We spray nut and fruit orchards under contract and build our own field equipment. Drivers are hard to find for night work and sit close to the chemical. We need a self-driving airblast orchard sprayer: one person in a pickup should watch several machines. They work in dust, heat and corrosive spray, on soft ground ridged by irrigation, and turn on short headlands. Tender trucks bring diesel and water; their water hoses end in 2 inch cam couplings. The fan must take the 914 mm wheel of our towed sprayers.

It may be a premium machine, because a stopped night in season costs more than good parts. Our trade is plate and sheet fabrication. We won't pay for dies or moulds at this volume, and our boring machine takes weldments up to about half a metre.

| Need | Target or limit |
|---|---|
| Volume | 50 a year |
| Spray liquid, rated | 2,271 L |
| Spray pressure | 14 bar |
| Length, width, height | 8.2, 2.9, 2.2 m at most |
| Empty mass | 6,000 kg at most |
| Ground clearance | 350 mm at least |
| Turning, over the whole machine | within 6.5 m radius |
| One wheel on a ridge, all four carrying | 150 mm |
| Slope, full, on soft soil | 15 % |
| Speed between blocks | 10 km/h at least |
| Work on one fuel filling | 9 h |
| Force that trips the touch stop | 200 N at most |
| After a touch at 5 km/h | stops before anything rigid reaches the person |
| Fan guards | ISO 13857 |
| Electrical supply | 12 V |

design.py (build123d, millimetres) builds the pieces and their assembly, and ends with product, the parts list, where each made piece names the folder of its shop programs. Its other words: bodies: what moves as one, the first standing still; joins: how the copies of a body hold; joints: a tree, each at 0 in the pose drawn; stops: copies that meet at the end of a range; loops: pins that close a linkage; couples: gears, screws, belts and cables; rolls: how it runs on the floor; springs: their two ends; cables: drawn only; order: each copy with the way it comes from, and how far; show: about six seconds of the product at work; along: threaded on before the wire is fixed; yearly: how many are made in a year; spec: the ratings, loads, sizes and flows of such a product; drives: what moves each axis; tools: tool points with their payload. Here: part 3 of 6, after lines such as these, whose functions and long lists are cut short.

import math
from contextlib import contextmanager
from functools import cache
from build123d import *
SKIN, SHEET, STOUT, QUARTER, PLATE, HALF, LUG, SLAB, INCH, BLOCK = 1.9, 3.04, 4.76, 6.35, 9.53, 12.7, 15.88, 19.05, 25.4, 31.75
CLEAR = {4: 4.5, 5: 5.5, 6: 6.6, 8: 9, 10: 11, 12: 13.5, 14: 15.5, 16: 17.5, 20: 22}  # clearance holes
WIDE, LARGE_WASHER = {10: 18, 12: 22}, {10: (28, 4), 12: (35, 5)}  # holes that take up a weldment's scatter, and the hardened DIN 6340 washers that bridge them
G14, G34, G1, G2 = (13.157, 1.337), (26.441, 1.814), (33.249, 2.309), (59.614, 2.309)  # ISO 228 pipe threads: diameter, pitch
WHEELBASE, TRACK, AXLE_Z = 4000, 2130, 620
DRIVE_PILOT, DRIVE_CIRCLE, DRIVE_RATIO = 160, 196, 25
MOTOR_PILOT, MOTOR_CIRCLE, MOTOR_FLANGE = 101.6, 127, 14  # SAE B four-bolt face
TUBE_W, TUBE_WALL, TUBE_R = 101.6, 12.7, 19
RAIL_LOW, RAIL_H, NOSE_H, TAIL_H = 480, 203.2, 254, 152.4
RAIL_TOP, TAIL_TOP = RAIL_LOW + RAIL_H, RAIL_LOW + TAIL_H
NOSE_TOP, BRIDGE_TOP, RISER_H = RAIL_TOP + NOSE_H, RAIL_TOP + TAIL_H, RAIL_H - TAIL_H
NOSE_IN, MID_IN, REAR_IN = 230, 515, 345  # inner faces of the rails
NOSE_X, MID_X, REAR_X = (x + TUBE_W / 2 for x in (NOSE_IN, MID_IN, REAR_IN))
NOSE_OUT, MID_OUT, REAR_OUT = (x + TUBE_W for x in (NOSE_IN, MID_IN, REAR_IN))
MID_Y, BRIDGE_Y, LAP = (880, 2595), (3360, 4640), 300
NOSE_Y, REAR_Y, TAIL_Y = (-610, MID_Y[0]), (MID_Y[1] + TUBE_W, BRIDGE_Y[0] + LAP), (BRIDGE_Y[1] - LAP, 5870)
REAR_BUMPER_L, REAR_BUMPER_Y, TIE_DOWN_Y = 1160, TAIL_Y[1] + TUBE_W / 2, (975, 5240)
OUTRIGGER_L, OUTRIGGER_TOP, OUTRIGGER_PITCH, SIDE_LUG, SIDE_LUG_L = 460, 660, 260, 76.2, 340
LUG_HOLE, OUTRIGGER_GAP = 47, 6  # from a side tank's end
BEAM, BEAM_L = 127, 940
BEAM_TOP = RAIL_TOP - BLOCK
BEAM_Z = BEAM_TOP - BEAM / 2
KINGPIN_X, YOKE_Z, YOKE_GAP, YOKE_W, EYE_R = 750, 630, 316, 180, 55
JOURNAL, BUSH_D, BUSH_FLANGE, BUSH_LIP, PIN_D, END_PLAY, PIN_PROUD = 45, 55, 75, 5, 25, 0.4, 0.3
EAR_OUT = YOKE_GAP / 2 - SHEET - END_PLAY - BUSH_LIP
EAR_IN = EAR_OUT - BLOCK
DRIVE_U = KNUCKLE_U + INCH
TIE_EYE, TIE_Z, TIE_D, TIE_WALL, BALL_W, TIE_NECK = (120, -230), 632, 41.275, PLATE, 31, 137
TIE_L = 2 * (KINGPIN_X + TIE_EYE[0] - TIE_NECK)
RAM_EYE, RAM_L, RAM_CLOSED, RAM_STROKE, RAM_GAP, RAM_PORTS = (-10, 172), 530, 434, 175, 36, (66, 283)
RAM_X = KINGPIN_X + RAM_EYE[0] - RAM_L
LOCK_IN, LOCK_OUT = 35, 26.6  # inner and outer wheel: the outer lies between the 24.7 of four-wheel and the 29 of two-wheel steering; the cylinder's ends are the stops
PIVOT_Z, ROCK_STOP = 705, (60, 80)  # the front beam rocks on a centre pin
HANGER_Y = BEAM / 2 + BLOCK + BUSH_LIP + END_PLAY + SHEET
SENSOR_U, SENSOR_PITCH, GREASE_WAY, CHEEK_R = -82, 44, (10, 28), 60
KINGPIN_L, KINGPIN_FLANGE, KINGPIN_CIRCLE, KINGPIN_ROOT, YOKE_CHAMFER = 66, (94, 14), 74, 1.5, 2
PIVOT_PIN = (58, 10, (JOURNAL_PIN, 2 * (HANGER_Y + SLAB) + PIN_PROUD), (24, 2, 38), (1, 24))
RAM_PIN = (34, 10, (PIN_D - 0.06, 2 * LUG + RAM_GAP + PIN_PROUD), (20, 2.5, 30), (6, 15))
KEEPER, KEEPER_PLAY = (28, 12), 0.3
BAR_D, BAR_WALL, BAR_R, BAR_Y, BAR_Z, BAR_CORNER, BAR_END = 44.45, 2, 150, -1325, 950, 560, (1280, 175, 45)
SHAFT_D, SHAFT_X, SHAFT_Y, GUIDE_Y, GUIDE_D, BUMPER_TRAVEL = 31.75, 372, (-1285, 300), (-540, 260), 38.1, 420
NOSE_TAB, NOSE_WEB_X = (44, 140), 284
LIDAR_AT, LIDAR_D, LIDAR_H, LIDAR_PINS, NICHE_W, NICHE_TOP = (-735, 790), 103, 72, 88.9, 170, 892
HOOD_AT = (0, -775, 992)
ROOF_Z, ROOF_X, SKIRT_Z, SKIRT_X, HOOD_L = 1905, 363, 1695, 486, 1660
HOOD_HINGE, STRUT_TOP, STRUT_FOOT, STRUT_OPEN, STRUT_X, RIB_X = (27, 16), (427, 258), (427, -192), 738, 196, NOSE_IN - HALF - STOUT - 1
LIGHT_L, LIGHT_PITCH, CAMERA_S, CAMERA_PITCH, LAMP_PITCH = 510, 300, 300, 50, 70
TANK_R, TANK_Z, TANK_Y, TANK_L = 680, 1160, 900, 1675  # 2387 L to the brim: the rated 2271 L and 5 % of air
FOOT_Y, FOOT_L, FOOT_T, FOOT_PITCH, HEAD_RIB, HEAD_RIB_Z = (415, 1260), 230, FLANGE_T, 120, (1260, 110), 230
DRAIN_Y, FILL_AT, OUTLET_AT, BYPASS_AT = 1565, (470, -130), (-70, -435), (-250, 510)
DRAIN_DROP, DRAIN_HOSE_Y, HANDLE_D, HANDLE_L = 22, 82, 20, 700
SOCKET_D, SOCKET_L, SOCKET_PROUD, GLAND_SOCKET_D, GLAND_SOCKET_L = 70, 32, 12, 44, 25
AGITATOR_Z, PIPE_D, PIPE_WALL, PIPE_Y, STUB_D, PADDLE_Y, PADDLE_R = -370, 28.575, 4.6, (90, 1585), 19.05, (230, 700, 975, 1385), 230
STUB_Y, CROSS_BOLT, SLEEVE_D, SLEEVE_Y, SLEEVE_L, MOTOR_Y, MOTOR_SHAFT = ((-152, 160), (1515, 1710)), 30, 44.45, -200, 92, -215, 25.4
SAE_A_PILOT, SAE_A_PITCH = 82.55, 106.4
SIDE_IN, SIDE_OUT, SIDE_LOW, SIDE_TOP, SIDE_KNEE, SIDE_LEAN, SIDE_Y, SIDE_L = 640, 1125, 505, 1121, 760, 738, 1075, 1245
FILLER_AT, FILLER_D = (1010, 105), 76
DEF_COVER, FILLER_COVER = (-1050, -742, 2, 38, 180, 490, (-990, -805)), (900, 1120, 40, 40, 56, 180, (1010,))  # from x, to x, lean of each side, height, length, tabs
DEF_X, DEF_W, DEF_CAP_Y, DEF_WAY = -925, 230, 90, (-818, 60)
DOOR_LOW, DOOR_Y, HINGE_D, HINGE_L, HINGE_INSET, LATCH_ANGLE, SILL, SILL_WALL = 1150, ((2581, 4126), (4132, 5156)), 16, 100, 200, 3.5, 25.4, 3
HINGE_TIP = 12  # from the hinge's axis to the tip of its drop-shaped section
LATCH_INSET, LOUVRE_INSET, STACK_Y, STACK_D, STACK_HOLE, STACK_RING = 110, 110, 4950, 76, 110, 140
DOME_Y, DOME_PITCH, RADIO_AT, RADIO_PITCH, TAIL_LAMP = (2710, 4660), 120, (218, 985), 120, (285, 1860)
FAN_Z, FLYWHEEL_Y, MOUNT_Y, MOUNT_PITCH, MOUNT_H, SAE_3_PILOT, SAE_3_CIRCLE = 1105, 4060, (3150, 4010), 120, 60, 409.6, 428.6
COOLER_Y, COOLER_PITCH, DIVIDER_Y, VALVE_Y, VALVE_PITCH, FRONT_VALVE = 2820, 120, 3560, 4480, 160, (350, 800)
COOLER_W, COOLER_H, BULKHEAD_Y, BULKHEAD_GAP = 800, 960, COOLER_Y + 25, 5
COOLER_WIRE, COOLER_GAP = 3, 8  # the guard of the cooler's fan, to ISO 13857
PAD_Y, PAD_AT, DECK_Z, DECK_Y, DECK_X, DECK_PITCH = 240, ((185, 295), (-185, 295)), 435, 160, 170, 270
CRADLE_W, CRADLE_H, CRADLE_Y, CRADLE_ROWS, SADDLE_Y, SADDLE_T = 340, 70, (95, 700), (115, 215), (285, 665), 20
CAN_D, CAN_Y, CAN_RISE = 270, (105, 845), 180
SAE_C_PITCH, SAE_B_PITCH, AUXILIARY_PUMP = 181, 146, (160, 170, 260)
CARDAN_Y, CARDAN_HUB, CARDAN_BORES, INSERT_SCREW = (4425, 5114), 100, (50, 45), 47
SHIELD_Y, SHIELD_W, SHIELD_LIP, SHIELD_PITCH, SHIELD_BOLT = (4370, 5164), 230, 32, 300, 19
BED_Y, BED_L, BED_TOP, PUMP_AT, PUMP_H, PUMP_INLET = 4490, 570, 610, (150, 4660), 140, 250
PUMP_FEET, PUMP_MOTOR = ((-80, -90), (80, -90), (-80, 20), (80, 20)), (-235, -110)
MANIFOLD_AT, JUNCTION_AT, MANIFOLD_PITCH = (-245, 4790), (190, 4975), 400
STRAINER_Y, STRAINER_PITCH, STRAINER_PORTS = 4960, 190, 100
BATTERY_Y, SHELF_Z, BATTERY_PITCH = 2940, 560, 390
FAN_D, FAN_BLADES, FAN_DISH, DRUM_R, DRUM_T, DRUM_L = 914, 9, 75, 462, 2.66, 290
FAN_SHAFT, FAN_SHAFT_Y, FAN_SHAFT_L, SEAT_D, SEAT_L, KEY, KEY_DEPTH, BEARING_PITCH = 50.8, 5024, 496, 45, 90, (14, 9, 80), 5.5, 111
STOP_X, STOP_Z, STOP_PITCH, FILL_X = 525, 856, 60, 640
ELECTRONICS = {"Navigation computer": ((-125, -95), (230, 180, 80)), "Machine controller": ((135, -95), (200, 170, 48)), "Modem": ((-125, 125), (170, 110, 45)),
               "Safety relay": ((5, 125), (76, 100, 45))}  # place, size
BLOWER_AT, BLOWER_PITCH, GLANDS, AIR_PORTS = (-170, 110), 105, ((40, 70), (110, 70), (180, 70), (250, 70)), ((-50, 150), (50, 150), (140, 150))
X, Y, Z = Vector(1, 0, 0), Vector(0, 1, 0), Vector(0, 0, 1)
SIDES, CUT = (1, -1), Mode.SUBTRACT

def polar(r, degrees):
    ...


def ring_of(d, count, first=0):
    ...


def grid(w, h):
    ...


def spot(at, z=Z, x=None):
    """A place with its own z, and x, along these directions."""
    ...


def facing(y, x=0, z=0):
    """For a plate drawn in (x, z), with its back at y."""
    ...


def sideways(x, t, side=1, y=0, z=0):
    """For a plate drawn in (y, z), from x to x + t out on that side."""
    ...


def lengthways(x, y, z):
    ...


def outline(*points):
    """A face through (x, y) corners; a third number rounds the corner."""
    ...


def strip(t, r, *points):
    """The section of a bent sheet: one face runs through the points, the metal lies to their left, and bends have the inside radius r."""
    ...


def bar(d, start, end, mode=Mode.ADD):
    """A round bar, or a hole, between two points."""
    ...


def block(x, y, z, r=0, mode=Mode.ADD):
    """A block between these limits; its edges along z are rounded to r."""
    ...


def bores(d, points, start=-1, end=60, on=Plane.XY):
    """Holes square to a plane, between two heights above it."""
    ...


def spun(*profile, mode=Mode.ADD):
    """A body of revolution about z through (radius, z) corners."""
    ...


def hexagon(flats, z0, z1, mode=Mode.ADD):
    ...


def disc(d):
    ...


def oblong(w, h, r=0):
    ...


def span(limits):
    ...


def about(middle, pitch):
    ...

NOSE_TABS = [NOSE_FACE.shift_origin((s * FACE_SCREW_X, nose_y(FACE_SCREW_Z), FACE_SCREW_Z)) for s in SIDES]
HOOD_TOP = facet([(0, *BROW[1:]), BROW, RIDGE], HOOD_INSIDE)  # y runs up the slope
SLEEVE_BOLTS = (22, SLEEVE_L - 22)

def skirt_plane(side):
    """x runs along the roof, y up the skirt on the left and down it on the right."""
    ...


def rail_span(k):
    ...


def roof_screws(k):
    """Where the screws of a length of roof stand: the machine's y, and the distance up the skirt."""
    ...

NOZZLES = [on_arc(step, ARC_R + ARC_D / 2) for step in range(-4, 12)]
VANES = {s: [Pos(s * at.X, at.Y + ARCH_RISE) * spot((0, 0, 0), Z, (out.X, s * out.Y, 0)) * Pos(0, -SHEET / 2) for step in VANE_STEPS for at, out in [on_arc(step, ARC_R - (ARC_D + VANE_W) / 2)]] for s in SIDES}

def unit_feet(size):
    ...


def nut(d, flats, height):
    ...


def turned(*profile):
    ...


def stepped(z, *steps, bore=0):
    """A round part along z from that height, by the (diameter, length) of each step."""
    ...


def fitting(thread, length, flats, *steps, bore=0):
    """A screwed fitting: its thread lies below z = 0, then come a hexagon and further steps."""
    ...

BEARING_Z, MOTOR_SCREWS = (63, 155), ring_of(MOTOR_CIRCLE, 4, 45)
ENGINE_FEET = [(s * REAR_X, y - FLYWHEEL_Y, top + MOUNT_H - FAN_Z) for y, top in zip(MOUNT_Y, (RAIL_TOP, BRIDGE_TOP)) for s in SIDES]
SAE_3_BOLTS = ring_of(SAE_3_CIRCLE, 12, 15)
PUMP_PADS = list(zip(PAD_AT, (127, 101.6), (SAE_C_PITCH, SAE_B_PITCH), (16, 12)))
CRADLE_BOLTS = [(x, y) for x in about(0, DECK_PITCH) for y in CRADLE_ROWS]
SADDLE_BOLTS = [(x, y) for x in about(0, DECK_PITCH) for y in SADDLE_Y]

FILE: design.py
def make_clutch_output():
    with BuildPart() as shaft:
        add(stepped(170, (280, 59.9), (60, CARDAN_Y[0] - FLYWHEEL_Y - 229.9), (CARDAN_BORES[0], SEAT_L)))
        block(about(0, KEY[0]), (20, 28.5), about(CARDAN_Y[0] - FLYWHEEL_Y + SEAT_L / 2, KEY[2]))
    return shaft.part


def oil_pump(pilot, pitch, d, w, h, length):
    """A pump on a two-bolt SAE face, along z."""
    with BuildPart() as pump:
        with BuildSketch():
            SlotCenterToCenter(pitch, 44)
            Circle(pilot / 2 + 12)
        extrude(amount=18)
        add(stepped(-12, (pilot - 0.1, 95)))
        block(about(0, w), about(0, h), (80, length), 22)
        block(about(0, w * 0.6), (h / 2 - 1, h / 2 + 22), (110, length - 30), 6)  # control
        for y in about(0, h * 0.45):
            bar(w * 0.24, (0, y, length), (0, y, length + 22))
        bores(CLEAR[d], [(x, 0) for x in about(0, pitch)])
    return pump.part


def make_travel_pump():
    return oil_pump(*PUMP_PADS[0][1:], 190, 200, 340)


def make_auxiliary_pump():
    return oil_pump(*PUMP_PADS[1][1:], *AUXILIARY_PUMP)


def drum(d, ends, rise, bands):
    """A can along y with a neck at each end, and its bands."""
    bar(d, (0, ends[0], rise), (0, ends[1], rise))
    bar(90, (0, ends[0] - 10, rise), (0, ends[1] + 30, rise))
    for y in bands:
        bar(d + 10, (0, y - 14, rise), (0, y + 14, rise))


def make_air_cleaner():
    with BuildPart() as cleaner:
        block((-152, 152), (-35, 35), (0, 10), 8)
        block((-70, 70), (-35, 35), (5, 165))
        drum(230, (-55, 405), 165, (0, 350))
        bores(CLEAR[12], [(x, 0) for x in about(0, DECK_PITCH)], -1, 11)
    return cleaner.part


def make_exhaust_cradle():
    """A channel from the gearbox's deck, under both of the exhaust can's saddles."""
    w = CRADLE_W / 2 + QUARTER
    with BuildPart() as cradle:
        extrude(Plane.XZ.offset(-CRADLE_Y[1]) * strip(QUARTER, HALF, (-w, CRADLE_H), (-w, 0), (w, 0), (w, CRADLE_H)), span(CRADLE_Y))
        bores(CLEAR[12], CRADLE_BOLTS + SADDLE_BOLTS, -1, 10)
    return cradle.part


def make_exhaust_filter():
    """Drawn from the gearbox's deck; its tailpipe rises through the roof."""
    y, top = STACK_Y - FLYWHEEL_Y, ROOF_Z + STOUT - FAN_Z - DECK_Z
    with BuildPart() as can:
        drum(CAN_D, CAN_Y, CAN_RISE, SADDLE_Y)
        for at in SADDLE_Y:
            block(about(0, DECK_PITCH + 24), about(at, 50), (QUARTER, QUARTER + SADDLE_T), 8)
            block((-110, 110), about(at, 24), (QUARTER + 5, CAN_RISE))
        block((-55, DECK_X + 55), about(y, 84), about(CAN_RISE, 100), 20)  # rain trap
        bar(STACK_D, (DECK_X, y, CAN_RISE), (DECK_X, y, top))
        bar(STACK_D - 4, (DECK_X, y, CAN_RISE), (DECK_X, y, top), CUT)
        bores(12, SADDLE_BOLTS, QUARTER, QUARTER + SADDLE_T)
    return can.part


def make_engine_mount():
    with BuildPart() as mount:
        block((-32, 32), about(0, MOUNT_PITCH + 36), (0, 6), 14)
        spun((0, 5), (42, 5), (32, MOUNT_H), (8, MOUNT_H), (8, MOUNT_H + 42), (0, MOUNT_H + 42))
        bores(CLEAR[12], [(0, y) for y in about(0, MOUNT_PITCH)])
    return mount.part


def make_cooler():
    """Radiator, charge air and oil coolers side by side, with their reversing fan and its guard."""
    centre = (0, 0, 550)
    with BuildPart() as cooler:
        block(about(0, COOLER_W), (-90, 30), (130, COOLER_H), 10)
        for x in ((-370, -140), (-120, 150), (170, 370)):
            block(x, (-95, -78), (200, 890), mode=CUT)
        bar(760, (0, 30, 550), (0, 140, 550))
        bar(750, (0, 45, 550), (0, 141, 550), CUT)
        bar(190, (0, 30, 550), (0, 140, 550))
        add([Solid.make_box(290, 5, 110).translate((80, -2.5, -55)).rotate(Axis.X, 30).rotate(Axis.Y, 45 * k).translate(Vector(centre) + Y * 85) for k in range(8)])
        with BuildSketch(facing(140, z=centre[2])):
            for r in range(375 - COOLER_GAP, 95, -COOLER_GAP - COOLER_WIRE):
                add(disc(2 * r) - disc(2 * (r - COOLER_WIRE)))
            with PolarLocations(0, 3, angular_range=180):
                Rectangle(755, 2 * COOLER_WIRE)
        extrude(amount=COOLER_WIRE)
        for s in SIDES:
            block(about(s * REAR_X, 62), about(0, COOLER_PITCH + 44), (0, 8), 8)
            block(about(s * (REAR_X - 10), 40), (-25, 25), (4, 140))
        bores(CLEAR[12], grid(2 * REAR_X, COOLER_PITCH), -1, 9)
    return cooler.part


def footed(pitch, width):
    """The foot of a unit that two M12 bolts hold."""
    block(about(0, pitch + 36), about(0, width), (0, 12), 8)
    bores(CLEAR[12], [(x, 0) for x in about(0, pitch)], -1, 13)


def make_valve_block():
    with BuildPart() as valves:
        footed(VALVE_PITCH, 62)
        block((-60, 60), (-48, 48), (12, 100), 4)  # three sections, each with its solenoid and two ports
        for x in (-40, 0, 40):
            bar(36, (x, 0, 100), (x, 0, 165))
            bar(22, (x, -62, 55), (x, 62, 55))
    return valves.part


def make_flow_divider():
    with BuildPart() as divider:
        footed(VALVE_PITCH, 62)
        block((-60, 60), (-48, 48), (12, 130), 4)
        for x in (-30, 30):
            bar(40, (x, 0, 130), (x, 0, 145))
    return divider.part


def make_junction_box():
    with BuildPart() as box:
        footed(VALVE_PITCH, 62)
        block((-62, 62), (-48, 48), (12, 66), 10)
        block((-65, 65), (-51, 51), (66, 76), 12)
    return box.part


def make_oil_filter():
    with BuildPart() as unit:
        footed(VALVE_PITCH, 62)
        block((-58, 58), (-45, 45), (12, 75), 12)
        spun((0, 75), (54, 75), (54, 270, 20), (0, 270))
    return unit.part


PUMP_Z, CARDAN_SCREWS = BED_TOP + PUMP_H, (SEAT_L / 2, span(CARDAN_Y) - SEAT_L / 2)


def make_cardan_shaft():
    length = span(CARDAN_Y)
    with BuildPart() as shaft:
        add(stepped(0, (96, CARDAN_HUB), (60, 70), (90, 130), (76, length - 2 * CARDAN_HUB - 270), (60, 70), (96, CARDAN_HUB)))
        for z in (CARDAN_HUB + 35, length - CARDAN_HUB - 35):  # the joints' crosses
            bar(42, (-58, 0, z), (58, 0, z))
            bar(42, (0, -58, z), (0, 58, z))
        for d, z, ends in zip(CARDAN_BORES, CARDAN_SCREWS, ((0, SEAT_L + 2), (length - SEAT_L - 2, length))):
            bar(d, (0, 0, ends[0]), (0, 0, ends[1]), CUT)
            block(about(0, KEY[0] + 0.04), (0, d / 2 + 3.8), ends, mode=CUT)
            bar(8, (0, 0, z), (60, 0, z), CUT)
    return shaft.part


def make_shield_half():
    """Two of these shut in the cardan shaft and the front bearing, from the clutch case to the fan wall; drawn about the shaft's middle."""
    w = SHIELD_W / 2
    with BuildPart() as shield:
        section = strip(SKIN, SKIN, (0, w + SHIELD_LIP), (0, w), (w, w), (w, -w), (PLATE / 2, -w), (PLATE / 2, -w - SHIELD_LIP))
        extrude(Plane.XZ * section, span(SHIELD_Y) / 2, both=True)
        bores(CLEAR[6], [(k * SHIELD_PITCH, s * (w + SHIELD_BOLT)) for k in (-1, 0, 1) for s in SIDES], -1, 10, Plane.YZ)
    return shield.part


def make_bearing_housing():
    """UCF210 flanged unit, with the insert's outer ring."""
    with BuildPart() as housing:
        extrude(oblong(143, 143, 16), 18)
        spun((0, 17), (56, 17), (51.5, 40), (0, 40))
        bores(62.6, [(0, 0)])
        bores(16, grid(BEARING_PITCH, BEARING_PITCH))
        add(stepped(10, (76.1, 24)), mode=CUT)
    return housing.part


def make_bearing_insert():
    with BuildPart() as insert:
        add(stepped(3, (62.5, 7.05), (76, 23.9), (62.5, 20.65), bore=FAN_SHAFT))
        bar(8, (0, 0, INSERT_SCREW), (40, 0, INSERT_SCREW), CUT)
    return insert.part


FAN_TAPER = ((37, 0), (43, SEAT_L + 1))


def make_fan():
    sections = [Plane((r, 0, FAN_DISH + 42), x_dir=(0, *polar(1, pitch)), z_dir=X) * outline((-chord / 2, 0), (0, -t * 0.2, chord), (chord / 2, 0), (0, t, chord / 2)).outer_wire()
                for r, chord, pitch, t in ((140, 110, 42, 16), (300, 150, 32, 13), (FAN_D / 2 + 5, 165, 24, 9))]
    blade = Solid.make_loft(sections) & Solid.make_cylinder(FAN_D / 2, 200)
    with BuildPart() as fan:
        spun(FAN_TAPER[0], (60, 0), (165, FAN_DISH), (165, FAN_DISH + 86, 20), (70, FAN_DISH + 86), (70, SEAT_L + 1), FAN_TAPER[1])
        add([blade.rotate(Axis.Z, 360 * k / FAN_BLADES) for k in range(FAN_BLADES)])
    return fan.part


def make_fan_bush():
    """Steel taper bush: it grips the shaft, and takes the key."""
    with BuildPart() as bush:
        spun((SEAT_D / 2, 0), *FAN_TAPER, (SEAT_D / 2, SEAT_L + 1))
        block(about(0, KEY[0] + 0.04), (0, SEAT_D / 2 + 3.8), (0, SEAT_L + 1), mode=CUT)
    return bush.part


# Spray circuit

def make_spray_pump():
    """Its casing stays full when it stops, so that it primes itself; the hydraulic motor is close coupled at its front."""
    with BuildPart() as pump:
        block((-100, 100), (-112, 42), (0, 14), 12)
        block((-38, 38), (-100, 30), (10, PUMP_H))
        for d, y0, y1 in ((110, PUMP_MOTOR[1], 60), (250, 60, 115), (215, 115, 130), (250, 130, 185), (70, 185, PUMP_INLET + 32)):
            bar(d, (0, y0, PUMP_H), (0, y1, PUMP_H))
        block((-45, 45), (PUMP_MOTOR[0], PUMP_MOTOR[1] + 1), about(PUMP_H, 100), 8)
        bar(36, (-18, PUMP_MOTOR[0] + 30, PUMP_H), (-18, PUMP_MOTOR[0] + 30, PUMP_H + 105))  # speed valve
        bar(52, (0, PUMP_INLET, PUMP_H), (45, PUMP_INLET, PUMP_H))  # inlet
        bar(50, (0, 157, PUMP_H + 110), (0, 157, PUMP_H + 175))  # outlet
        bar(40, (0, 157, PUMP_H + 150), (0, 215, PUMP_H + 150))
        bar(40.1, (0, PUMP_MOTOR[0] + 20, PUMP_H), (0, 100, PUMP_H), CUT)
        for y in (70, 140):
            bar(200, (0, y, PUMP_H), (0, y + 30, PUMP_H), CUT)
        bar(40.1, (0, 90, PUMP_H), (0, PUMP_INLET + 25, PUMP_H), CUT)
        bar(36, (0, PUMP_INLET, PUMP_H), (45, PUMP_INLET, PUMP_H), CUT)
        bores(CLEAR[12], PUMP_FEET, -1, 15)
    return pump.part


def make_pump_shaft():
    """With both impellers."""
    start = PUMP_MOTOR[0] + 20.1
    return stepped(start, (40, 70.1 - start), (190, 29.8), (40, 40.2), (190, 29.8))


def make_spray_valves():
    """Regulator, flowmeter, pressure sensor and the two side valves on one pipe."""
    with BuildPart() as valves:
        footed(MANIFOLD_PITCH, 80)
        bar(60, (-165, 0, 90), (165, 0, 90))
        for x in (-125, 45, 125):
            block(about(x, 66), (-38, 38), (10, 130), 8)
            block(about(x, 72), (-48, 48), (140, 215), 14)
            bar(30, (x, 0, 125), (x, 0, 145))
        for x, y in ((45, 62), (125, -62)):  # left and right outlets
            bar(26, (x, 0, 90), (x, y, 90))
        bar(80, (-75, 0, 90), (-10, 0, 90))
        bar(26, (-125, 0, 90), (-125, -62, 90))  # the regulator's bypass
        bar(24, (-42, 0, 120), (-42, 0, 185))
    return valves.part


def make_strainer():
    """Hangs outside the rail with its bowl down; x runs along the rail, y outward."""
    port, out = PUMP_Z - TAIL_TOP, 125
    with BuildPart() as strainer:
        footed(STRAINER_PITCH, 70)
        block((-18, 18), (-10, 60), (6, port), 6)
        block(about(0, STRAINER_PORTS + 64), (45, out + 58), about(port, 70), 20)
        for x in about(0, STRAINER_PORTS):
            bar(51, (x, 20, port), (x, 50, port))
        for d, low, high in ((116, port - 62, port), (100, -130, port), (30, -150, port), (56, port, port + 50)):  # ring nut, bowl, drain cap and shut-off
            bar(d, (0, out, low), (0, out, high))
        block((-50, 50), about(out, 16), (port + 45, port + 62), 4)
    return strainer.part


def make_drain_valve():
    """Welded into the tank's floor; drawn from its spindle, which lies along x."""
    out = Vector(*polar(1, 45))
    with BuildPart() as valve:
        add(stepped(-24, (SOCKET_D, 24 + DRAIN_DROP + SHEET)))
        bar(28, (0, 0, 0), (55, 0, 0))
        bar(25.4, (0, 0, 0), out * 70)
        bar(HANDLE_D, (35, 0, 0), (55, 0, 0), CUT)
        bores(40, [(0, 0)], DRAIN_DROP - 8, 60)
    return valve.part


def make_drain_handle():
    with BuildPart() as handle:
        bar(HANDLE_D, (0, 0, -18), (0, 0, HANDLE_L))
        block((-12, 110), (-12, 12), (HANDLE_L - 8, HANDLE_L), 5)
    return handle.part


def make_inlet_valve():
    with BuildPart() as valve:
        add(stepped(-20, (G2[0], 20), (76, 80), (51, 55), bore=44))
        block((-26, 26), (34, 100), (22, 78), 6)  # motor
    return valve.part


def make_outlet_valve():
    with BuildPart() as valve:
        add(stepped(-20, (G2[0], 20), (76, 80), (51, 55), bore=44))
        bar(16, (0, 34, 45), (0, 58, 45))
        block((-12, 12), (52, 60), (35, 150), 3)
    return valve.part


def make_fill_valve():
    with BuildPart() as valve:
        add(stepped(-85, (51, 55), (G2[0], 30), (84, 55), (63, 15), (54, 12), (63, 12), bore=44))
        bar(16, (0, 38, 28), (0, 62, 28))
        block((-10, 95), (56, 64), (16, 40), 3)
    return valve.part


def make_fill_valve_nut():
    return nut(G2[0], 72, 12)


def make_nozzle():
    with BuildPart() as nozzle:
        add(fitting(G14[0], 11, 19, (24, 16), (16, 6), (22, 14), bore=3))
        bar(14, (0, 10, 16), (0, 30, 16))  # shutoff
    return nozzle.part


def make_gland_body():
    with BuildPart() as body:
        add(fitting(G1[0], 20, 46, (44, 52), bore=STUB_D + 0.1))
        bar(32, (0, 0, 8), (0, 0, 60), CUT)
    return body.part


def make_packing():
    """Six rings of braided PTFE."""
    return stepped(8, (32, 36), bore=STUB_D)


def make_packing_nut():
    with BuildPart() as follower:
        add(stepped(44, (32, 24), bore=STUB_D + 0.2))
        hexagon(38, 66, 76)
        bores(STUB_D + 0.2, [(0, 0)], 0, 80)
    return follower.part


def make_rear_bearing():
    with BuildPart() as cup:
        add(fitting(G1[0], 20, 41, (38, 22)))
        bar(STUB_D + 0.1, (0, 0, -20), (0, 0, 22), CUT)
    return cup.part


def make_agitator_motor():
    with BuildPart() as motor:
        with BuildSketch():
            SlotCenterToCenter(SAE_A_PITCH, 26)
            Circle(46)
        extrude(amount=14)
        add(stepped(-6, (SAE_A_PILOT - 0.05, 12), (78, 64), (92, 70)))
        block((-30, 30), (20, 52), (25, 65), 4)
        bar(MOTOR_SHAFT + 0.1, (0, 0, -7), (0, 0, 100), CUT)
        bar(60, (0, 0, 80), (0, 0, 110), CUT)
        bores(CLEAR[12], [(x, 0) for x in about(0, SAE_A_PITCH)], -1, 15)
    return motor.part


def make_agitator_motor_shaft():
    with BuildPart() as shaft:
        add(stepped(MOTOR_Y - SLEEVE_Y - 40, (MOTOR_SHAFT, 120.1 - MOTOR_Y + SLEEVE_Y), (59, 29.8)))
        bores(CLEAR[6], [(0, MOTOR_Y - SLEEVE_Y - SLEEVE_BOLTS[0])], -20, 20, Plane.XZ)
    return shaft.part


def make_filler_neck():
    return stepped(-12, (FILLER_D, 36), bore=FILLER_D - 6)


def make_filler_cap():
    return turned((0, 24), (FILLER_D / 2, 24), (FILLER_D / 2, 12), (46, 12), (46, 38, 6), (0, 38))


def make_def_tank():
    with BuildPart() as tank:
        block(about(DEF_X, DEF_W), (12, DEF_COVER[5] - 12), (0, DEF_COVER[4] - 5), 25)
        bores(104, [(DEF_X, DEF_CAP_Y)], DEF_COVER[4] - 25, DEF_COVER[4])
        bar(60, (DEF_X, DEF_CAP_Y, DEF_COVER[4] - 30), (DEF_X, DEF_CAP_Y, DEF_COVER[4] - 6))
    return tank.part


# Hinges and latches

HINGE_FLANK = math.degrees(math.asin(HINGE_D / 2 / HINGE_TIP))

def hinge_half(way, *profile):
    """Drop-shaped, with its tip along x: one flank lies on what it is welded to."""
    with BuildPart() as half:
        spun(*profile)
        drop = outline(polar(HINGE_D / 2 - 0.01, HINGE_FLANK - 90), (HINGE_TIP, 0), polar(HINGE_D / 2 - 0.01, 90 - HINGE_FLANK))
        extrude(drop.translate((0, 0, way * 0.05)), HINGE_L / 2 - 6, dir=(0, 0, way))
    return half.part


def make_hinge_pin_half():
    return hinge_half(-1, (0, -HINGE_L / 2), (HINGE_D / 2, -HINGE_L / 2, 5), (HINGE_D / 2, -0.05), (4.5, -0.05), (4.5, 36), (0, 36))


def make_hinge_socket_half():
    return hinge_half(1, (4.6, 0.05), (HINGE_D / 2, 0.05), (HINGE_D / 2, HINGE_L / 2, 5), (0, HINGE_L / 2), (0, 37), (4.6, 37))


def make_latch_housing():
    with BuildPart() as housing:
        add(stepped(-7.5, (22, 7.5), (30, 4), bore=12.1))
        revolve(Plane.XZ.rotated((0, 0, -15)) * outline((5, 1), (10, 1), (10, 4), (5, 4)), Axis.Z, 120, mode=CUT)  # a quarter turn for the handle's lug
    return housing.part


def make_latch_nut():
    return nut(22, 27, 5)


def make_latch_handle():
    with BuildPart() as handle:
        add(stepped(-7.6, (12, 11.7), (22, 6)))
        block((-6, 6), (-34, 34), (9, 24), 5)
        revolve(Plane.XZ.rotated((0, 0, -15)) * outline((5, 1.2), (9.8, 1.2), (9.8, 5), (5, 5)), Axis.Z, 30)
        block((-4, 4), (-4, 4), (-12, -7))
    return handle.part


def make_latch_tongue():
    with BuildPart() as tongue:
        block((-9, 9), (-48, 9), (-11.6, -7.6), 6)
        block((-4, 4), (-4, 4), (-12, -7), mode=CUT)
    return tongue.part


def make_strut_tube():
    """Gas spring: eyes along z, the rod toward +x."""
    with BuildPart() as tube:
        Cylinder(12, 28)
        bar(12, (10, 0, 0), (32, 0, 0))
        bar(28, (30, 0, 0), (400, 0, 0))
        bar(24.1, (40, 0, 0), (380, 0, 0), CUT)
        bar(14.1, (40, 0, 0), (400, 0, 0), CUT)
        Cylinder(6.05, 30, mode=CUT)
    return tube.part


def make_strut_rod():
    piston = 380 - STRUT_OPEN
    with BuildPart() as rod:
        Cylinder(12, 28)
        bar(14, (-9, 0, 0), (piston, 0, 0))
        bar(24, (piston, 0, 0), (piston - 20, 0, 0))
        Cylinder(6.05, 30, mode=CUT)
    return rod.part


# Sensors, lamps and electrics

def blind(d, pitch, depth=10):
    bores(d, [(x, 0) for x in about(0, pitch)], 0, depth)


def make_light_bar():
    with BuildPart() as housing:
        extrude(oblong(LIGHT_L + 14, 56, 14), 26)
        blind(6, LIGHT_PITCH)
        bar(11.6, (0, 0, -6), (0, 0, 0))  # grommet
    return housing.part


def make_light_lens():
    with BuildPart() as lens:
        extrude(oblong(LIGHT_L, 48, 12).translate((0, 0, 26)), 4)
        add([Solid.make_cone(11, 7, 4, Plane((22.5 * (k - 10.5), y, 29.5))) for k in range(22) for y in (-11.5, 11.5)])
    return lens.part


def make_camera():
    """In its pod; drawn on the hood's slope, and looking level."""
    level = Plane((0, 0, 0), x_dir=X, z_dir=(0, -HOOD_TOP.y_dir.Y, HOOD_TOP.y_dir.Z))
    with BuildPart() as pod:
        extrude(level.offset(49) * oblong(100, 58, 28).translate((0, 22, 0)), -160)
        fillet(pod.faces().sort_by(Axis((0, 0, 0), level.z_dir))[-1].edges(), 6)
        block((-60, 60), (-100, 200), (-100, 0), mode=CUT)
        bores(40, [(0, 24)], 39, 50, level)
        blind(6, CAMERA_PITCH)
        bar(35.6, (0, 35, -6), (0, 35, 0))  # grommet
    return pod.part


def make_camera_lens():
    return stepped(0, (40, 4), (26, 3))


def make_lidar():
    with BuildPart() as lidar:
        add(stepped(0, (LIDAR_D, 19), (80, 38), (LIDAR_D, LIDAR_H - 57)))
        bores(6, [(0, 0)], 0, 10)
        for x in about(0, LIDAR_PINS):
            bar(4, (x, 0, -3), (x, 0, 0))
    return lidar.part


def make_lidar_window():
    return stepped(19, (LIDAR_D - 2, 38), bore=LIDAR_D - 8)


def make_side_lamp():
    with BuildPart() as lamp:
        extrude(oblong(120, 46, 10), 26, taper=12)
        blind(5, LAMP_PITCH)
        bar(9.6, (0, 0, -6), (0, 0, 0))  # grommet
    return lamp.part


def make_marker_lamp():
    return turned((0, -12), (10, -12), (10, 0), (30, 0), (30, 20, 9), (0, 20))


def make_satellite_antenna():
    with BuildPart() as dome:
        spun((0, 0), (120, 0), (120, 18), (112, 18), (95, 54, 30), (0, 60))
        blind(6, DOME_PITCH)
        bar(15.6, (0, 0, -6), (0, 0, 0))  # grommet
    return dome.part


def make_radio_antenna():
    with BuildPart() as group:
        extrude(oblong(RADIO_PITCH + 56, 70, 20), 14)
        spun((0, 10), (30, 10), (30, 40), (40, 40), (40, 63, 4), (0, 63))
        for x in about(0, RADIO_PITCH + 8):
            bar(30, (x, 0, 10), (x, 0, 40))
        blind(6, RADIO_PITCH)
        bar(15.6, (0, 0, -6), (0, 0, 0))  # grommet
    return group.part


def make_stop_box():
    with BuildPart() as box:
        block((-72, 72), (-78, 78), (0, 186), 10)
        blind(6, STOP_PITCH, 14)
    return box.part


def make_stop_button():
    return turned((0, 0), (14, 0), (14, 22), (20, 24), (20, 38, 6), (0, 40))


def make_reset_button():
    return turned((0, 0), (14, 0), (14, 8), (11, 8), (11, 11, 1), (0, 11))


def make_battery():
    with BuildPart() as battery:
        block(about(0, BATTERY_PITCH + 36), (-35, 35), (0, 5), 8)
        block((-165, 165), (-86, 86), (2, 215), 8)
        for x, d, h in ((-125, 18, 238), (125, 18, 238), (0, 60, 255)):  # posts and isolator
            bar(d, (x, 0, 210), (x, 0, h))
        bores(CLEAR[8], [(x, 0) for x in about(0, BATTERY_PITCH)], -1, 6)
    return battery.part


def electronic_unit(name):
    w, l, h = size = ELECTRONICS[name][1]
    with BuildPart() as unit:
        extrude(oblong(w, l, 5), 4)
        block(about(0, w - 36), about(0, l), (0, h - 8), 4)
        add([Solid.make_box(3, l - 10, 9).translate((x - 1.5, 5 - l / 2, h - 9)) for x in range(-w // 2 + 28, w // 2 - 24, 14)])
        block(about(0, min(80, w - 36)), (l / 2, l / 2 + 14), (10, 32), 3)  # plug
        bores(CLEAR[5], unit_feet(size), -1, 5)
    return unit.part


def make_navigation_computer():
    return electronic_unit("Navigation computer")


def make_machine_controller():
    return electronic_unit("Machine controller")


def make_modem():
    return electronic_unit("Modem")


def make_safety_relay():
    return electronic_unit("Safety relay")


def make_filter_fan():
    with BuildPart() as fan:
        extrude(oblong(130, 130, 8), 38)
        add(stepped(38, (124, 70)))
        add(stepped(0, (112, 30), bore=45), mode=CUT)
        bores(5, grid(BLOWER_PITCH, BLOWER_PITCH), 0, 12)
    return fan.part


# Where every copy stands, what holds it, and the order in which it goes in
# Screws in tapped holes and plain nuts are set with threadlocker, pipe threads with sealant.

places, bodies, joins, order = {}, {"frame": []}, [], [[]]
joints, stops, loops, couples, drives, wheels = [], [], [], [], [], []
STANDARDS = {"Bolt": "ISO4017", "Cap screw": "ISO4762", "Button screw": "ISO7380", "Set screw": "ISO4026", "Nut": "ISO4032", "Lock nut": "ISO10511", "Washer": "ISO7089", "Jam nut": "ISO4035"}
TURN = Rot(0, 0, 180)


def name(piece, spots, body="frame"):
    """Gives a piece further copies at these places, and returns their names."""
    first = len(places.setdefault(piece, []))
    places[piece] += spots
    names = [f"{piece}-{first + k + 1}" for k in range(len(spots))]
    bodies.setdefault(body, []).extend(names)
    return names


def step(names, way=Z, travel=400):
    order[-1].append({"put": names, "from": [round(c, 5) for c in way.normalized()], "travel": travel})


def join(these, those, how="weld"):
    """Pairs two lists of copies; the shorter one repeats."""
    count = max(len(these), len(those))
    joins.extend([these[k % len(these)], those[k % len(those)], how] for k in range(count))


def fit(piece, spots, way=Z, travel=400, body="frame", on=(), how="weld"):
    """Puts copies in from that direction, and joins them to the copies of each list in on."""
    names = name(piece, spots, body)
    step(names, way, travel)
    for those in on:
        join(names, those, how)
    return names


def axis_of(place):
    return place.z_axis.direction


def screw(piece, spots, body="frame", travel=None, lots=1):
    """Puts copies in along their own z, in so many lots; those that point the same way share a step."""
    if lots > 1:
        size = len(spots) // lots
        return [n for k in range(lots) for n in screw(piece, spots[k * size:(k + 1) * size], body, travel)]
    names = name(piece, spots, body)
    length = piece.rpartition("x")[2]
    for way in dict.fromkeys(tuple(round(c, 5) + 0.0 for c in axis_of(p)) for p in spots):
        step([n for n, p in zip(names, spots) if axis_of(p).dot(Vector(way)) > 0.99999], Vector(way), travel or (int(length) + 4 if length.isdigit() and int(length) > 2 else 34))
    return names


@contextmanager
def aside(label, way=Z, travel=1500, **words):
    """What is put in within this block is built on the bench, and then goes in as one."""
    order.append([])
    yield
    steps = order.pop()
    order[-1] += [{"group": label, "steps": steps}, {"put": ["@" + label], **(words or {"from": [round(c, 5) for c in way.normalized()], "travel": travel})}]


def up(place, points, z):
    """Places on a face that looks along the place's z."""
    return [place * Pos(*p, z) for p in points]


def down(place, points, z):
    return [place * Pos(*p, z) * Rot(180, 0, 0) for p in points]


def pair(pitch):
    return [(x, 0) for x in about(0, pitch)]


def both_sides(place):
    """A place, and the same turned half round about the z axis."""
    return [place, TURN * place]


def level(x, y, z, t, side):
    """For a level plate that is turned over to serve on the right."""
    return Pos(x, y, z) if side > 0 else Pos(-x, y, z + t) * Rot(0, 180, 0)


def upright(x, y, z, t, side):
    """For a plate in (x, z), from y to y + t, that is turned round to serve on the right."""
    return facing(y + t, x, z) if side > 0 else spot((-x, y, z), Y, -X)


def point(place, at=(0, 0, 0)):
    return [round(c, 4) for c in (place * Pos(*at)).position]


def hinge(label, on, moves, at, axis, **words):
    joints.append({"name": label, "type": "hinge", "on": on, "moves": moves, "at": list(at), "axis": [round(c, 6) for c in axis], **words})


def set_screw(hub, z, shaft, length, body, travel=None):
    """A set screw along the hub's x, tight on a shaft of that diameter."""
    screw(f"Set screw M8x{length}", [hub * spot((shaft / 2 + length, 0, z), X, Y)], body, travel)


def washered(d, length, spots, **words):
    """Bolts in wide holes, each on a large washer."""
    screw(f"Large washer M{d}", spots, travel=words.get("travel", 20), lots=words.get("lots", 1))
    screw(f"Bolt M{d}x{length}", [place * Pos(0, 0, LARGE_WASHER[d][1]) for place in spots], **words)


def keeper(head, sizes, body, on):
    """Welded on the face that a pin's head lies on, beside the flat that looks toward the place's -y."""
    fit("Pin keeper", [head * Pos(0, -sizes[-1][1] - KEEPER_PLAY - KEEPER[1] / 2)], axis_of(head), 40, body, [on])


def latch(label, place, body, hand=1):
    """A quarter-turn latch through a panel; its tongue points along the place's -y."""
    housing, handle = name("Latch housing", [place * Rot(0, 0, 45 * (hand - 1))], body), name("Latch handle", [place], label)
    step(housing + handle, axis_of(place), 60)
    screw("Latch nut", down(place, [(0, 0)], -SKIN - 0.2), body, 20)
    fit("Latch tongue", [place], -axis_of(place), 20, label)
    hinge(label, body, label, point(place), axis_of(place) * hand, range=[0, 90], holds_by=housing + handle)
    stops.extend({"joint": label, "at": at, "between": housing + handle} for at in (0, 90))


HERE = Location()
AXLES = {"front": HERE, "rear": Pos(0, WHEELBASE) * TURN}


def axle_weldment(axle, body):
    way = lambda v: (axle * Pos(*v)).position - axle.position
    beam = fit("Axle beam", [axle * spot((-BEAM_L / 2, 0, BEAM_Z), X, Y)], body=body)
    for s in SIDES:
        out, root = way(X * s), BEAM_L / 2 + SLAB
        back = fit("Yoke back", [axle * sideways(BEAM_L / 2, SLAB, s, z=YOKE_Z)], out, body=body, on=[beam])
        fit("Beam gusset", [axle * spot((s * BEAM_L / 2, y - s * PLATE / 2, BEAM_Z - BEAM / 2), Y * s, -X * s) * Rot(180, 0, 0) * Pos(0, 0, -PLATE) for y in (-25, 25)], -Z, body=body, on=[beam, back])
        plates = [fit("Yoke plate", [axle * spot((s * KINGPIN_X, 0, YOKE_Z + v * YOKE_GAP / 2), Z * v, X * s)], out, body=body, on=[back]) for v in SIDES]
        fit("Yoke gusset", [axle * spot((s * root, y, YOKE_Z - YOKE_GAP / 2), -Y * s, X * s) * Pos(0, 0, -HALF / 2) for y in about(0, BEAM - HALF)], out, body=body, on=[back, *plates])
    for z in (-RAM_GAP / 2 - LUG, RAM_GAP / 2):
        lug = fit("Anchor lug", [axle * Pos(RAM_X, RAM_EYE[1], BEAM_Z + z)], way(Y), body=body, on=[beam])
    keeper(axle * Pos(RAM_X, RAM_EYE[1], BEAM_Z + z + LUG), RAM_PIN, body, lug)
    return beam


def corner_name(end, s):
    return f"{end} {'left' if (s > 0) == (end == 'front') else 'right'}"


def wheel_axis(axle, s):
    return axle * spot((s * (KINGPIN_X + DRIVE_U), 0, AXLE_Z), X * s, Y * s)


def knuckle(end, s, carrier):
    axle, corner = AXLES[end], corner_name(end, s)
    body, drive, out = f"{corner} knuckle", wheel_axis(AXLES[end], s), axis_of(wheel_axis(AXLES[end], s))
    king, back = axle * Pos(s * KINGPIN_X, 0, YOKE_Z), axle.y_axis.direction
    with aside(body, out, 500):
        plate = fit("Knuckle plate", [drive * Pos(0, 0, -INCH)], out, body=body)
        ears = [fit("Knuckle ear", [axle * level(KINGPIN_X, 0, YOKE_Z + v * (EAR_IN + BLOCK / 2) - BLOCK / 2, BLOCK, s)], Z * v, body=body, on=[plate]) for v in SIDES]
        fit("Steering arm", [axle * level(KINGPIN_X, 0, TIE_Z - BALL_W / 2 - INCH, INCH, s)], -back, body=body, on=[plate])
        if s > 0:
            for z in (-RAM_GAP / 2 - LUG, RAM_GAP / 2):
                lug = fit("Ram lug", [axle * Pos(KINGPIN_X, 0, BEAM_Z + z)], back, body=body, on=[plate])
            keeper(axle * Pos(RAM_X + RAM_L, RAM_EYE[1], BEAM_Z + z + LUG), RAM_PIN, body, lug)
        for v, ear in zip(SIDES, ears):
            fit("Bush", [king * spot((0, 0, v * EAR_OUT), -Z * v, X)], Z * v, 60, body, [ear], "press")
        if s > 0:
            fit("Steering magnet", [king * Pos(0, 0, EAR_IN + 18)], -out, 60, body, [ears[0]], "glue")
    for v in SIDES:
        seat = king * spot((0, 0, v * (YOKE_GAP / 2 + INCH)), Z * v, X * v)
        fit("Shim", [seat * Pos(0, 0, -INCH - SHEET)], back, 150, carrier)
        fit("Kingpin", down(seat, [(0, 0)], 0), Z * v, KINGPIN_L + 10, carrier)
        screw("Cap screw M12x35", up(seat, ring_of(KINGPIN_CIRCLE, 4, 45), KINGPIN_FLANGE[1]), carrier)
        screw("Grease nipple", down(seat, [(0, 0)], -KINGPIN_L), carrier, 12)
    if s > 0:
        sensor = king * Pos(SENSOR_U, 0, YOKE_GAP / 2 - 25)
        fit("Steering sensor", [sensor], -Z, 60, carrier)
        screw("Cap screw M6x35", down(sensor, [(0, y) for y in about(0, SENSOR_PITCH)], 0), carrier)
    wheel, rotor = f"{corner} wheel", f"{corner} motor"
    races = [drive * Pos(0, 0, BEARING_Z[0]), drive * Pos(0, 0, BEARING_Z[1] + 38) * Rot(180, 0, 0)]
    motor, shaft, hub = name("Wheel motor", [drive], body), name("Motor shaft", [drive], rotor), name("Drive hub", [drive], wheel)
    seal = name("Hub seal", [drive], wheel)
    with aside(f"{corner} drive", out, 500):
        step(name("Drive spindle", [drive], body) + motor + shaft + hub + name("Hub bearing cone", races, body) + name("Hub bearing cup", races, wheel) + seal
             + name("Brake pack", [drive], body), out, 500)
        screw("Cap screw M12x35", down(drive, MOTOR_SCREWS, -INCH - MOTOR_FLANGE), body, lots=4)
    join(seal, hub, "press")
    for d in SIDES:
        half = name("Cap screw M16x50", down(drive, [p for p in ring_of(DRIVE_CIRCLE, 8, 22.5) if p[0] * d > 0], -INCH), body)
        order[-1].append({"put": half, "path": [point(Pos(out * -170)), point(Pos(drive.x_axis.direction * d * 300))]})
    hinge(f"{corner} steering", carrier, body, point(king), Z, **({"range": [-LOCK_OUT, LOCK_IN]} if s > 0 else {}))
    hinge(wheel, body, wheel, point(drive), X)
    hinge(rotor, body, rotor, point(drive), X)
    couples.append({"follows": rotor, "drive": wheel, "ratio": -DRIVE_RATIO, "between": shaft + hub, "unit": True})
    drives.append({"joint": wheel, "by": motor + shaft, "rated": 3500, "peak": 5000, "speed": 330, "brake": True})  # 35 cc at 280 and 400 bar, through 25:1


def link_pin(piece, head, grip, body):
    fit(piece, [head * Rot(180, 0, 0)], Z, grip + 34, body)
    screw("Washer M20", down(head, [(0, 0)], -grip), body)
    screw("Lock nut M20", down(head, [(0, 0)], -grip - 3), body)


def steering(end, carrier):
    """Knuckles, wheel drives, tie rod and cylinder of one axle."""
    axle, tie = AXLES[end], f"{end} tie rod"
    ahead = (axle * Pos(0, -1)).position - axle.position
    knuckles = {s: f"{corner_name(end, s)} knuckle" for s in SIDES}
    for s in SIDES:
        knuckle(end, s, carrier)
    eyes = {s: axle * spot((s * (KINGPIN_X + TIE_EYE[0]), TIE_EYE[1], TIE_Z), Z, -X * s) for s in SIDES}
    with aside(tie, ahead, 60):
        fit("Tie rod", [axle * spot((-TIE_L / 2, TIE_EYE[1], TIE_Z), X, Y)], body=tie)
        for s in SIDES:
            nut_at = eyes[s] * spot((TIE_NECK, 0, 0), -X, Y)
            with aside(f"{corner_name(end, s)} rod end", axis_of(nut_at), 60):
                step(name("Rod end", [eyes[s]], tie) + name("Rod end ball", [eyes[s]], knuckles[s]))
                fit("Jam nut M24x2", [nut_at], -axis_of(nut_at), 60, tie)
    for s in SIDES:
        link_pin("Tie pin", eyes[s] * Pos(0, 0, BALL_W / 2), BALL_W + INCH, knuckles[s])
    base, tip = axle * Pos(RAM_X, RAM_EYE[1], BEAM_Z), axle * Pos(RAM_X + RAM_L, RAM_EYE[1], BEAM_Z)
    ram = name("Ram barrel", [base], f"{end} barrel") + name("Ram rod", [tip], f"{end} rod")
    step(ram, -ahead, 100)
    for place, body in ((base, carrier), (tip, knuckles[1])):
        link_pin("Ram pin", place * Pos(0, 0, RAM_GAP / 2 + LUG), RAM_PIN[2][1], body)
    hinge(tie, knuckles[1], tie, point(eyes[1]), Z)
    hinge(f"{end} cylinder", carrier, f"{end} barrel", point(base), Z)
    joints.append({"name": f"{end} stroke", "type": "slide", "on": f"{end} barrel", "moves": f"{end} rod", "at": point(tip), "axis": list((tip.position - base.position).normalized())})
    loops.extend([{"between": [tie, knuckles[-1]], "at": point(eyes[-1]), "axis": [0, 0, 1]}, {"between": [f"{end} rod", knuckles[1]], "at": point(tip), "axis": [0, 0, 1]}])
    drives.append({"joint": f"{corner_name(end, 1)} steering", "by": ram, "rated": 4600, "peak": 5000, "speed": 20, "brake": True})  # 146 and 160 bar; load-holding valves are the brake


# 1. The frame, MIG welded round the rear axle
RAIL_Z = RAIL_LOW + RAIL_H / 2
rear_beam = axle_weldment(AXLES["rear"], "frame")
seats = fit("Axle seat", [Pos(s * REAR_X - s * 5, WHEELBASE, BEAM_TOP) for s in SIDES], on=[rear_beam])
bridges = fit("Bridge rail", [lengthways(s * REAR_X, BRIDGE_Y[0], RAIL_TOP + TAIL_H / 2) for s in SIDES], on=[seats])
rear_rails = fit("Rear rail", [lengthways(s * REAR_X, REAR_Y[0], RAIL_Z) for s in SIDES], -Z, on=[bridges])
risers = fit("Riser", [lengthways(s * REAR_X, TAIL_Y[0], TAIL_TOP + RISER_H / 2) for s in SIDES], -Z, on=[bridges])
tails = [fit(piece, [lengthways(s * REAR_X, TAIL_Y[0], TAIL_TOP - TAIL_H / 2)], -Z, on=[[riser]])[0] for s, piece, riser in zip(SIDES, ("Strainer rail", "Tail rail"), risers)]
rear_cross = fit("Rear cross member", [spot((-MID_OUT, MID_Y[1] + TUBE_W / 2, RAIL_Z), X, Y)], -Y, on=[rear_rails])
mid_rails = fit("Mid rail", [lengthways(s * MID_X, MID_Y[0], RAIL_Z) for s in SIDES], on=[rear_cross])
front_cross = fit("Front cross member", [spot((-MID_OUT, MID_Y[0] - TUBE_W / 2, RAIL_Z), X, Y)], -Y, on=[mid_rails])
nose_rails = [fit(piece, [lengthways(s * NOSE_X, NOSE_Y[0], RAIL_TOP + NOSE_H / 2)], on=[front_cross])[0] for s, piece in zip(SIDES, ("Left nose rail", "Right nose rail"))]
rear_bumper = fit("Rear bumper", [spot((-REAR_BUMPER_L / 2, REAR_BUMPER_Y, TAIL_TOP - TUBE_W / 2), X, Y)], Y, on=[tails])
hangers = [fit("Hanger", [facing(y, z=PIVOT_Z)], on=[nose_rails]) for y in (-HANGER_Y, HANGER_Y + SLAB)]
PIVOT_HEAD = facing(-HANGER_Y - SLAB, z=PIVOT_Z) * TURN
keeper(PIVOT_HEAD, PIVOT_PIN, "frame", hangers[0])
front_plate = fit("Front plate", [facing(NOSE_Y[0], z=RAIL_TOP + NOSE_H / 2)], -Y, on=[nose_rails])
webs = fit("Nose web", [sideways(NOSE_WEB_X, QUARTER, s) for s in SIDES], -Y, on=[front_plate])
fit("Nose tab", [tab.location * Pos(0, 0, -SKIN - PLATE) for tab in NOSE_TABS], -Y, on=[webs])
fit("Shield keel", [sideways(-PLATE / 2, PLATE)], on=[fit("Pump bed", [Pos(0, BED_Y, BED_TOP - HALF)], -Z, on=[tails])])
fit("Drain bracket", [sideways(MID_X, QUARTER, y=TANK_Y + DRAIN_Y, z=RAIL_LOW)], -Z, on=[mid_rails[:1]])
rock_stops = fit("Rock stop", [Pos(s * NOSE_X, 0, RAIL_TOP - STOUT) for s in SIDES], -Z, on=[nose_rails])
fit("Tie down", [sideways(MID_X - LUG / 2, LUG, s, TIE_DOWN_Y[0], RAIL_LOW) for s in SIDES], -Z, on=[mid_rails])
fit("Tie down", [sideways(REAR_X - LUG / 2, LUG, s, TIE_DOWN_Y[1], RAIL_LOW) for s in SIDES], -Z, on=[tails])
SIDE_ENDS, OUTRIGGER_X = {-1: SIDE_Y - STOUT, 1: SIDE_Y + SIDE_L + STOUT}, MID_OUT + OUTRIGGER_L / 2
guides = {}
for k, s in enumerate(SIDES):
    nose, out = nose_rails[k:k + 1], X * s
    fit("Kick gusset", [sideways(NOSE_X + x - PLATE / 2, PLATE, s, MID_Y[0] - TUBE_W, RAIL_TOP) for x in (-22, 22)], -Y - Z, on=[nose, front_cross])
    fit("Fish plate", [sideways(REAR_OUT, PLATE, s, y, RAIL_TOP - 20) for y in (BRIDGE_Y[0] + LAP / 2, BRIDGE_Y[1] - LAP / 2)], out, on=[bridges[k:k + 1], [rear_rails[k], tails[k]]])
    fit("Cross member cap", [sideways(MID_OUT, STOUT, s, y, RAIL_Z) for y in (MID_Y[0] - TUBE_W / 2, MID_Y[1] + TUBE_W / 2)], out, on=[front_cross + rear_cross])
    fit("Bumper cap", [sideways(REAR_BUMPER_L / 2, STOUT, s, REAR_BUMPER_Y, TAIL_TOP - TUBE_W / 2)], out, on=[rear_bumper])
    fit("Outrigger", [spot((s * OUTRIGGER_X + d * OUTRIGGER_L / 2, y + OUTRIGGER_GAP * d, OUTRIGGER_TOP), -X * d, Y * d) for d, y in SIDE_ENDS.items()], out, on=[mid_rails[k:k + 1]])
    guides[s] = fit("Shaft guide", [upright(SHAFT_X, y, BAR_Z, SLAB, s) for y in GUIDE_Y], out, on=[nose])
    fit("Hinge lug", [sideways(NOSE_IN - HALF, HALF, s, HOOD_AT[1] + HOOD_HINGE[0], HOOD_AT[2] + HOOD_HINGE[1])], on=[nose])
    fit("Strut pad", [sideways(NOSE_IN - SLAB, SLAB, s, HOOD_AT[1] + STRUT_FOOT[0], HOOD_AT[2] + STRUT_FOOT[1])], on=[nose])
FRONT_VALVES, FRONT_JUNCTION = (spot((s * (NOSE_IN - LUG), *FRONT_VALVE), -X * s, Y) for s in SIDES)
fit("Valve pad", [place * Pos(0, 0, -LUG) for place in (FRONT_VALVES, FRONT_JUNCTION)], on=[nose_rails])
fit("Battery shelf", [lengthways(-REAR_OUT, BATTERY_Y - BATTERY_PITCH / 2 - 30, SHELF_Z)], -X, on=[rear_rails[1:]])
FILL_BRACKET = facing(TAIL_Y[1], REAR_BUMPER_L / 2, TAIL_TOP - 55)
fit("Fill bracket", [FILL_BRACKET], -Y, 200, on=[rear_bumper])

# 2. The axles
with aside("front axle", -Z, 600):
    front_beam = axle_weldment(HERE, "front axle")
    for d in SIDES:
        cheek = fit("Pivot cheek", [facing(d * (BEAM + BLOCK) / 2 + BLOCK / 2, z=PIVOT_Z)], Y * d, body="front axle", on=[front_beam])
        fit("Bush", [spot((0, d * (BEAM / 2 + BLOCK), PIVOT_Z), -Y * d, Z)], Y * d, 60, "front axle", [cheek], "press")
        screw("Grease nipple", [spot((0, d * (BEAM + BLOCK) / 2, PIVOT_Z + CHEEK_R), Z, Y)], "front axle", 12)
fit("Shim", [spot((0, d * HANGER_Y, PIVOT_Z), -Y * d, X) for d in SIDES], -Z, 250)
fit("Pivot pin", down(PIVOT_HEAD, [(0, 0)], 0), -Y, 300)
screw("Pivot washer", [spot((0, HANGER_Y + SLAB + PIN_PROUD, PIVOT_Z), Y, X)], travel=45)
screw("Lock nut M24x2", [spot((0, HANGER_Y + SLAB + PIN_PROUD + QUARTER, PIVOT_Z), Y, X)])
STOP_CORNER = Vector(NOSE_X + ROCK_STOP[0] / 2, RAIL_TOP - STOUT - PIVOT_Z)
ROCK = round(math.degrees(math.asin((PIVOT_Z - BEAM_TOP) / STOP_CORNER.length) + math.atan2(STOP_CORNER.Y, STOP_CORNER.X)), 3)
hinge("front axle rocking", "frame", "front axle", (0, 0, PIVOT_Z), Y, range=[-ROCK, ROCK], holds_by="load")
stops += [{"joint": "front axle rocking", "at": -s * ROCK, "between": front_beam + [pad]} for s, pad in zip(SIDES, rock_stops)]
steering("front", "front axle")
steering("rear", "frame")

# 3. Engine, pumps and drive line
ENGINE, ON_CRANK = Pos(0, FLYWHEEL_Y, FAN_Z), lengthways(0, FLYWHEEL_Y, FAN_Z)
MOUNTS = [ENGINE * Pos(x, y, z - MOUNT_H) for x, y, z in ENGINE_FEET]
fit("Engine mount", MOUNTS)
screw("Bolt M12x20", [p for mount in MOUNTS for p in up(mount, [(0, y) for y in about(0, MOUNT_PITCH)], 6)])
with aside("power unit"):
    engine = name("Engine", [ENGINE]) + name("Crankshaft", [ON_CRANK], "crank")
    step(engine)
    clutch = name("Clutch input", [ON_CRANK], "crank") + name("Clutch output", [ON_CRANK], "fan")
    step(name("Clutch case", [ENGINE]) + clutch, Y)
    screw("Bolt M10x40", up(ON_CRANK, SAE_3_BOLTS, 20), lots=2)
    for piece, ((x, z), pilot, pitch, d) in zip(("Travel pump", "Auxiliary pump"), PUMP_PADS):
        pad = ENGINE * lengthways(x, PAD_Y, z)
        fit(piece, [pad], Y)
        screw(f"Bolt M{d}x40", up(pad, pair(pitch), 18))
    AIR_CLEANER, CRADLE = ENGINE * Pos(DECK_X, DECK_Y, DECK_Z), ENGINE * Pos(-DECK_X, 0, DECK_Z)
    fit("Air cleaner", [AIR_CLEANER])
    screw("Bolt M12x30", up(AIR_CLEANER, pair(DECK_PITCH), 10))
    fit("Exhaust cradle", [CRADLE])
    screw("Bolt M12x25", up(CRADLE, CRADLE_BOLTS, QUARTER))
    fit("Exhaust filter", [CRADLE])
    screw("Bolt M12x25", down(CRADLE, SADDLE_BOLTS, 0))
screw("Lock nut M16", [mount * Pos(0, 0, MOUNT_H + 20) for mount in MOUNTS])
PUMP, ON_PUMP = Pos(*PUMP_AT, BED_TOP), lengthways(*PUMP_AT, PUMP_Z)
spray_pump = name("Spray pump", [PUMP]) + name("Pump shaft", [ON_PUMP], "spray pump")
step(spray_pump, Y, 900)
screw("Bolt M12x25", up(PUMP, PUMP_FEET, 14), travel=300)
SPRAY_VALVES, STRAINER = Pos(*MANIFOLD_AT, BED_TOP) * Rot(0, 0, -90), Pos(REAR_X, STRAINER_Y, TAIL_TOP) * Rot(0, 0, -90)
REAR_VALVES, OIL_FILTER, *DIVIDERS = (Pos(s * REAR_X, y, BRIDGE_TOP) * Rot(0, 0, 90) for y in (VALVE_Y, DIVIDER_Y) for s in (-1, 1))


def bolted(piece, place, way, pitch=VALVE_PITCH, reach=100):
    """A unit on a foot with two bolts."""
    fit(piece, [place], way, 600)
    screw("Bolt M12x25", up(place, pair(pitch), 12), travel=reach, lots=2)


bolted("Spray valves", SPRAY_VALVES, Y, MANIFOLD_PITCH, 300)
bolted("Strainer", STRAINER, X, STRAINER_PITCH, 200)
for place, s in zip(DIVIDERS, (-1, 1)):
    bolted("Flow divider", place, X * s)
bolted("Junction box", Pos(*JUNCTION_AT, BED_TOP), Y)
bolted("Valve block", FRONT_VALVES, Z)
bolted("Junction box", FRONT_JUNCTION, Z)
CARDAN = lengthways(0, CARDAN_Y[0], FAN_Z)
fit("Cardan shaft", [CARDAN], Y, 300, "fan")
set_screw(CARDAN, CARDAN_SCREWS[0], CARDAN_BORES[0], 20, "fan", 30)
BATTERY = Pos(-REAR_OUT - 115, BATTERY_Y, SHELF_Z + PLATE) * Rot(0, 0, 90)
fit("Battery", [BATTERY])
screw("Bolt M8x16", up(BATTERY, pair(BATTERY_PITCH), 5))


def railed(k, piece, place, way, *on):
    """A roof rail, with its nuts projection welded on before it goes in."""
    with aside(f"{piece.lower()} {len(places.get(piece, [])) + 1}", way, 400):
        rail = fit(piece, [place])
        join(screw("Weld nut", down(place * skirt_plane(1).location, [(y - sum(rail_span(k)) / 2, rise) for y, rise in roof_screws(k)], -SKIN - SHEET), travel=20), rail)
    for those in on:
        join(rail, those)
    return rail


# 4. The spray tank, TIG welded round its agitator, and the cooler behind it
TANK = Pos(0, TANK_Y, TANK_Z)
AGITATOR, TANK_MIDDLE = TANK * spot((0, 0, AGITATOR_Z), Y, -X), TANK * Pos(0, TANK_L / 2)
FEET = [TANK * Pos(0, y) * turn for y in FOOT_Y for turn in (HERE, TURN)]
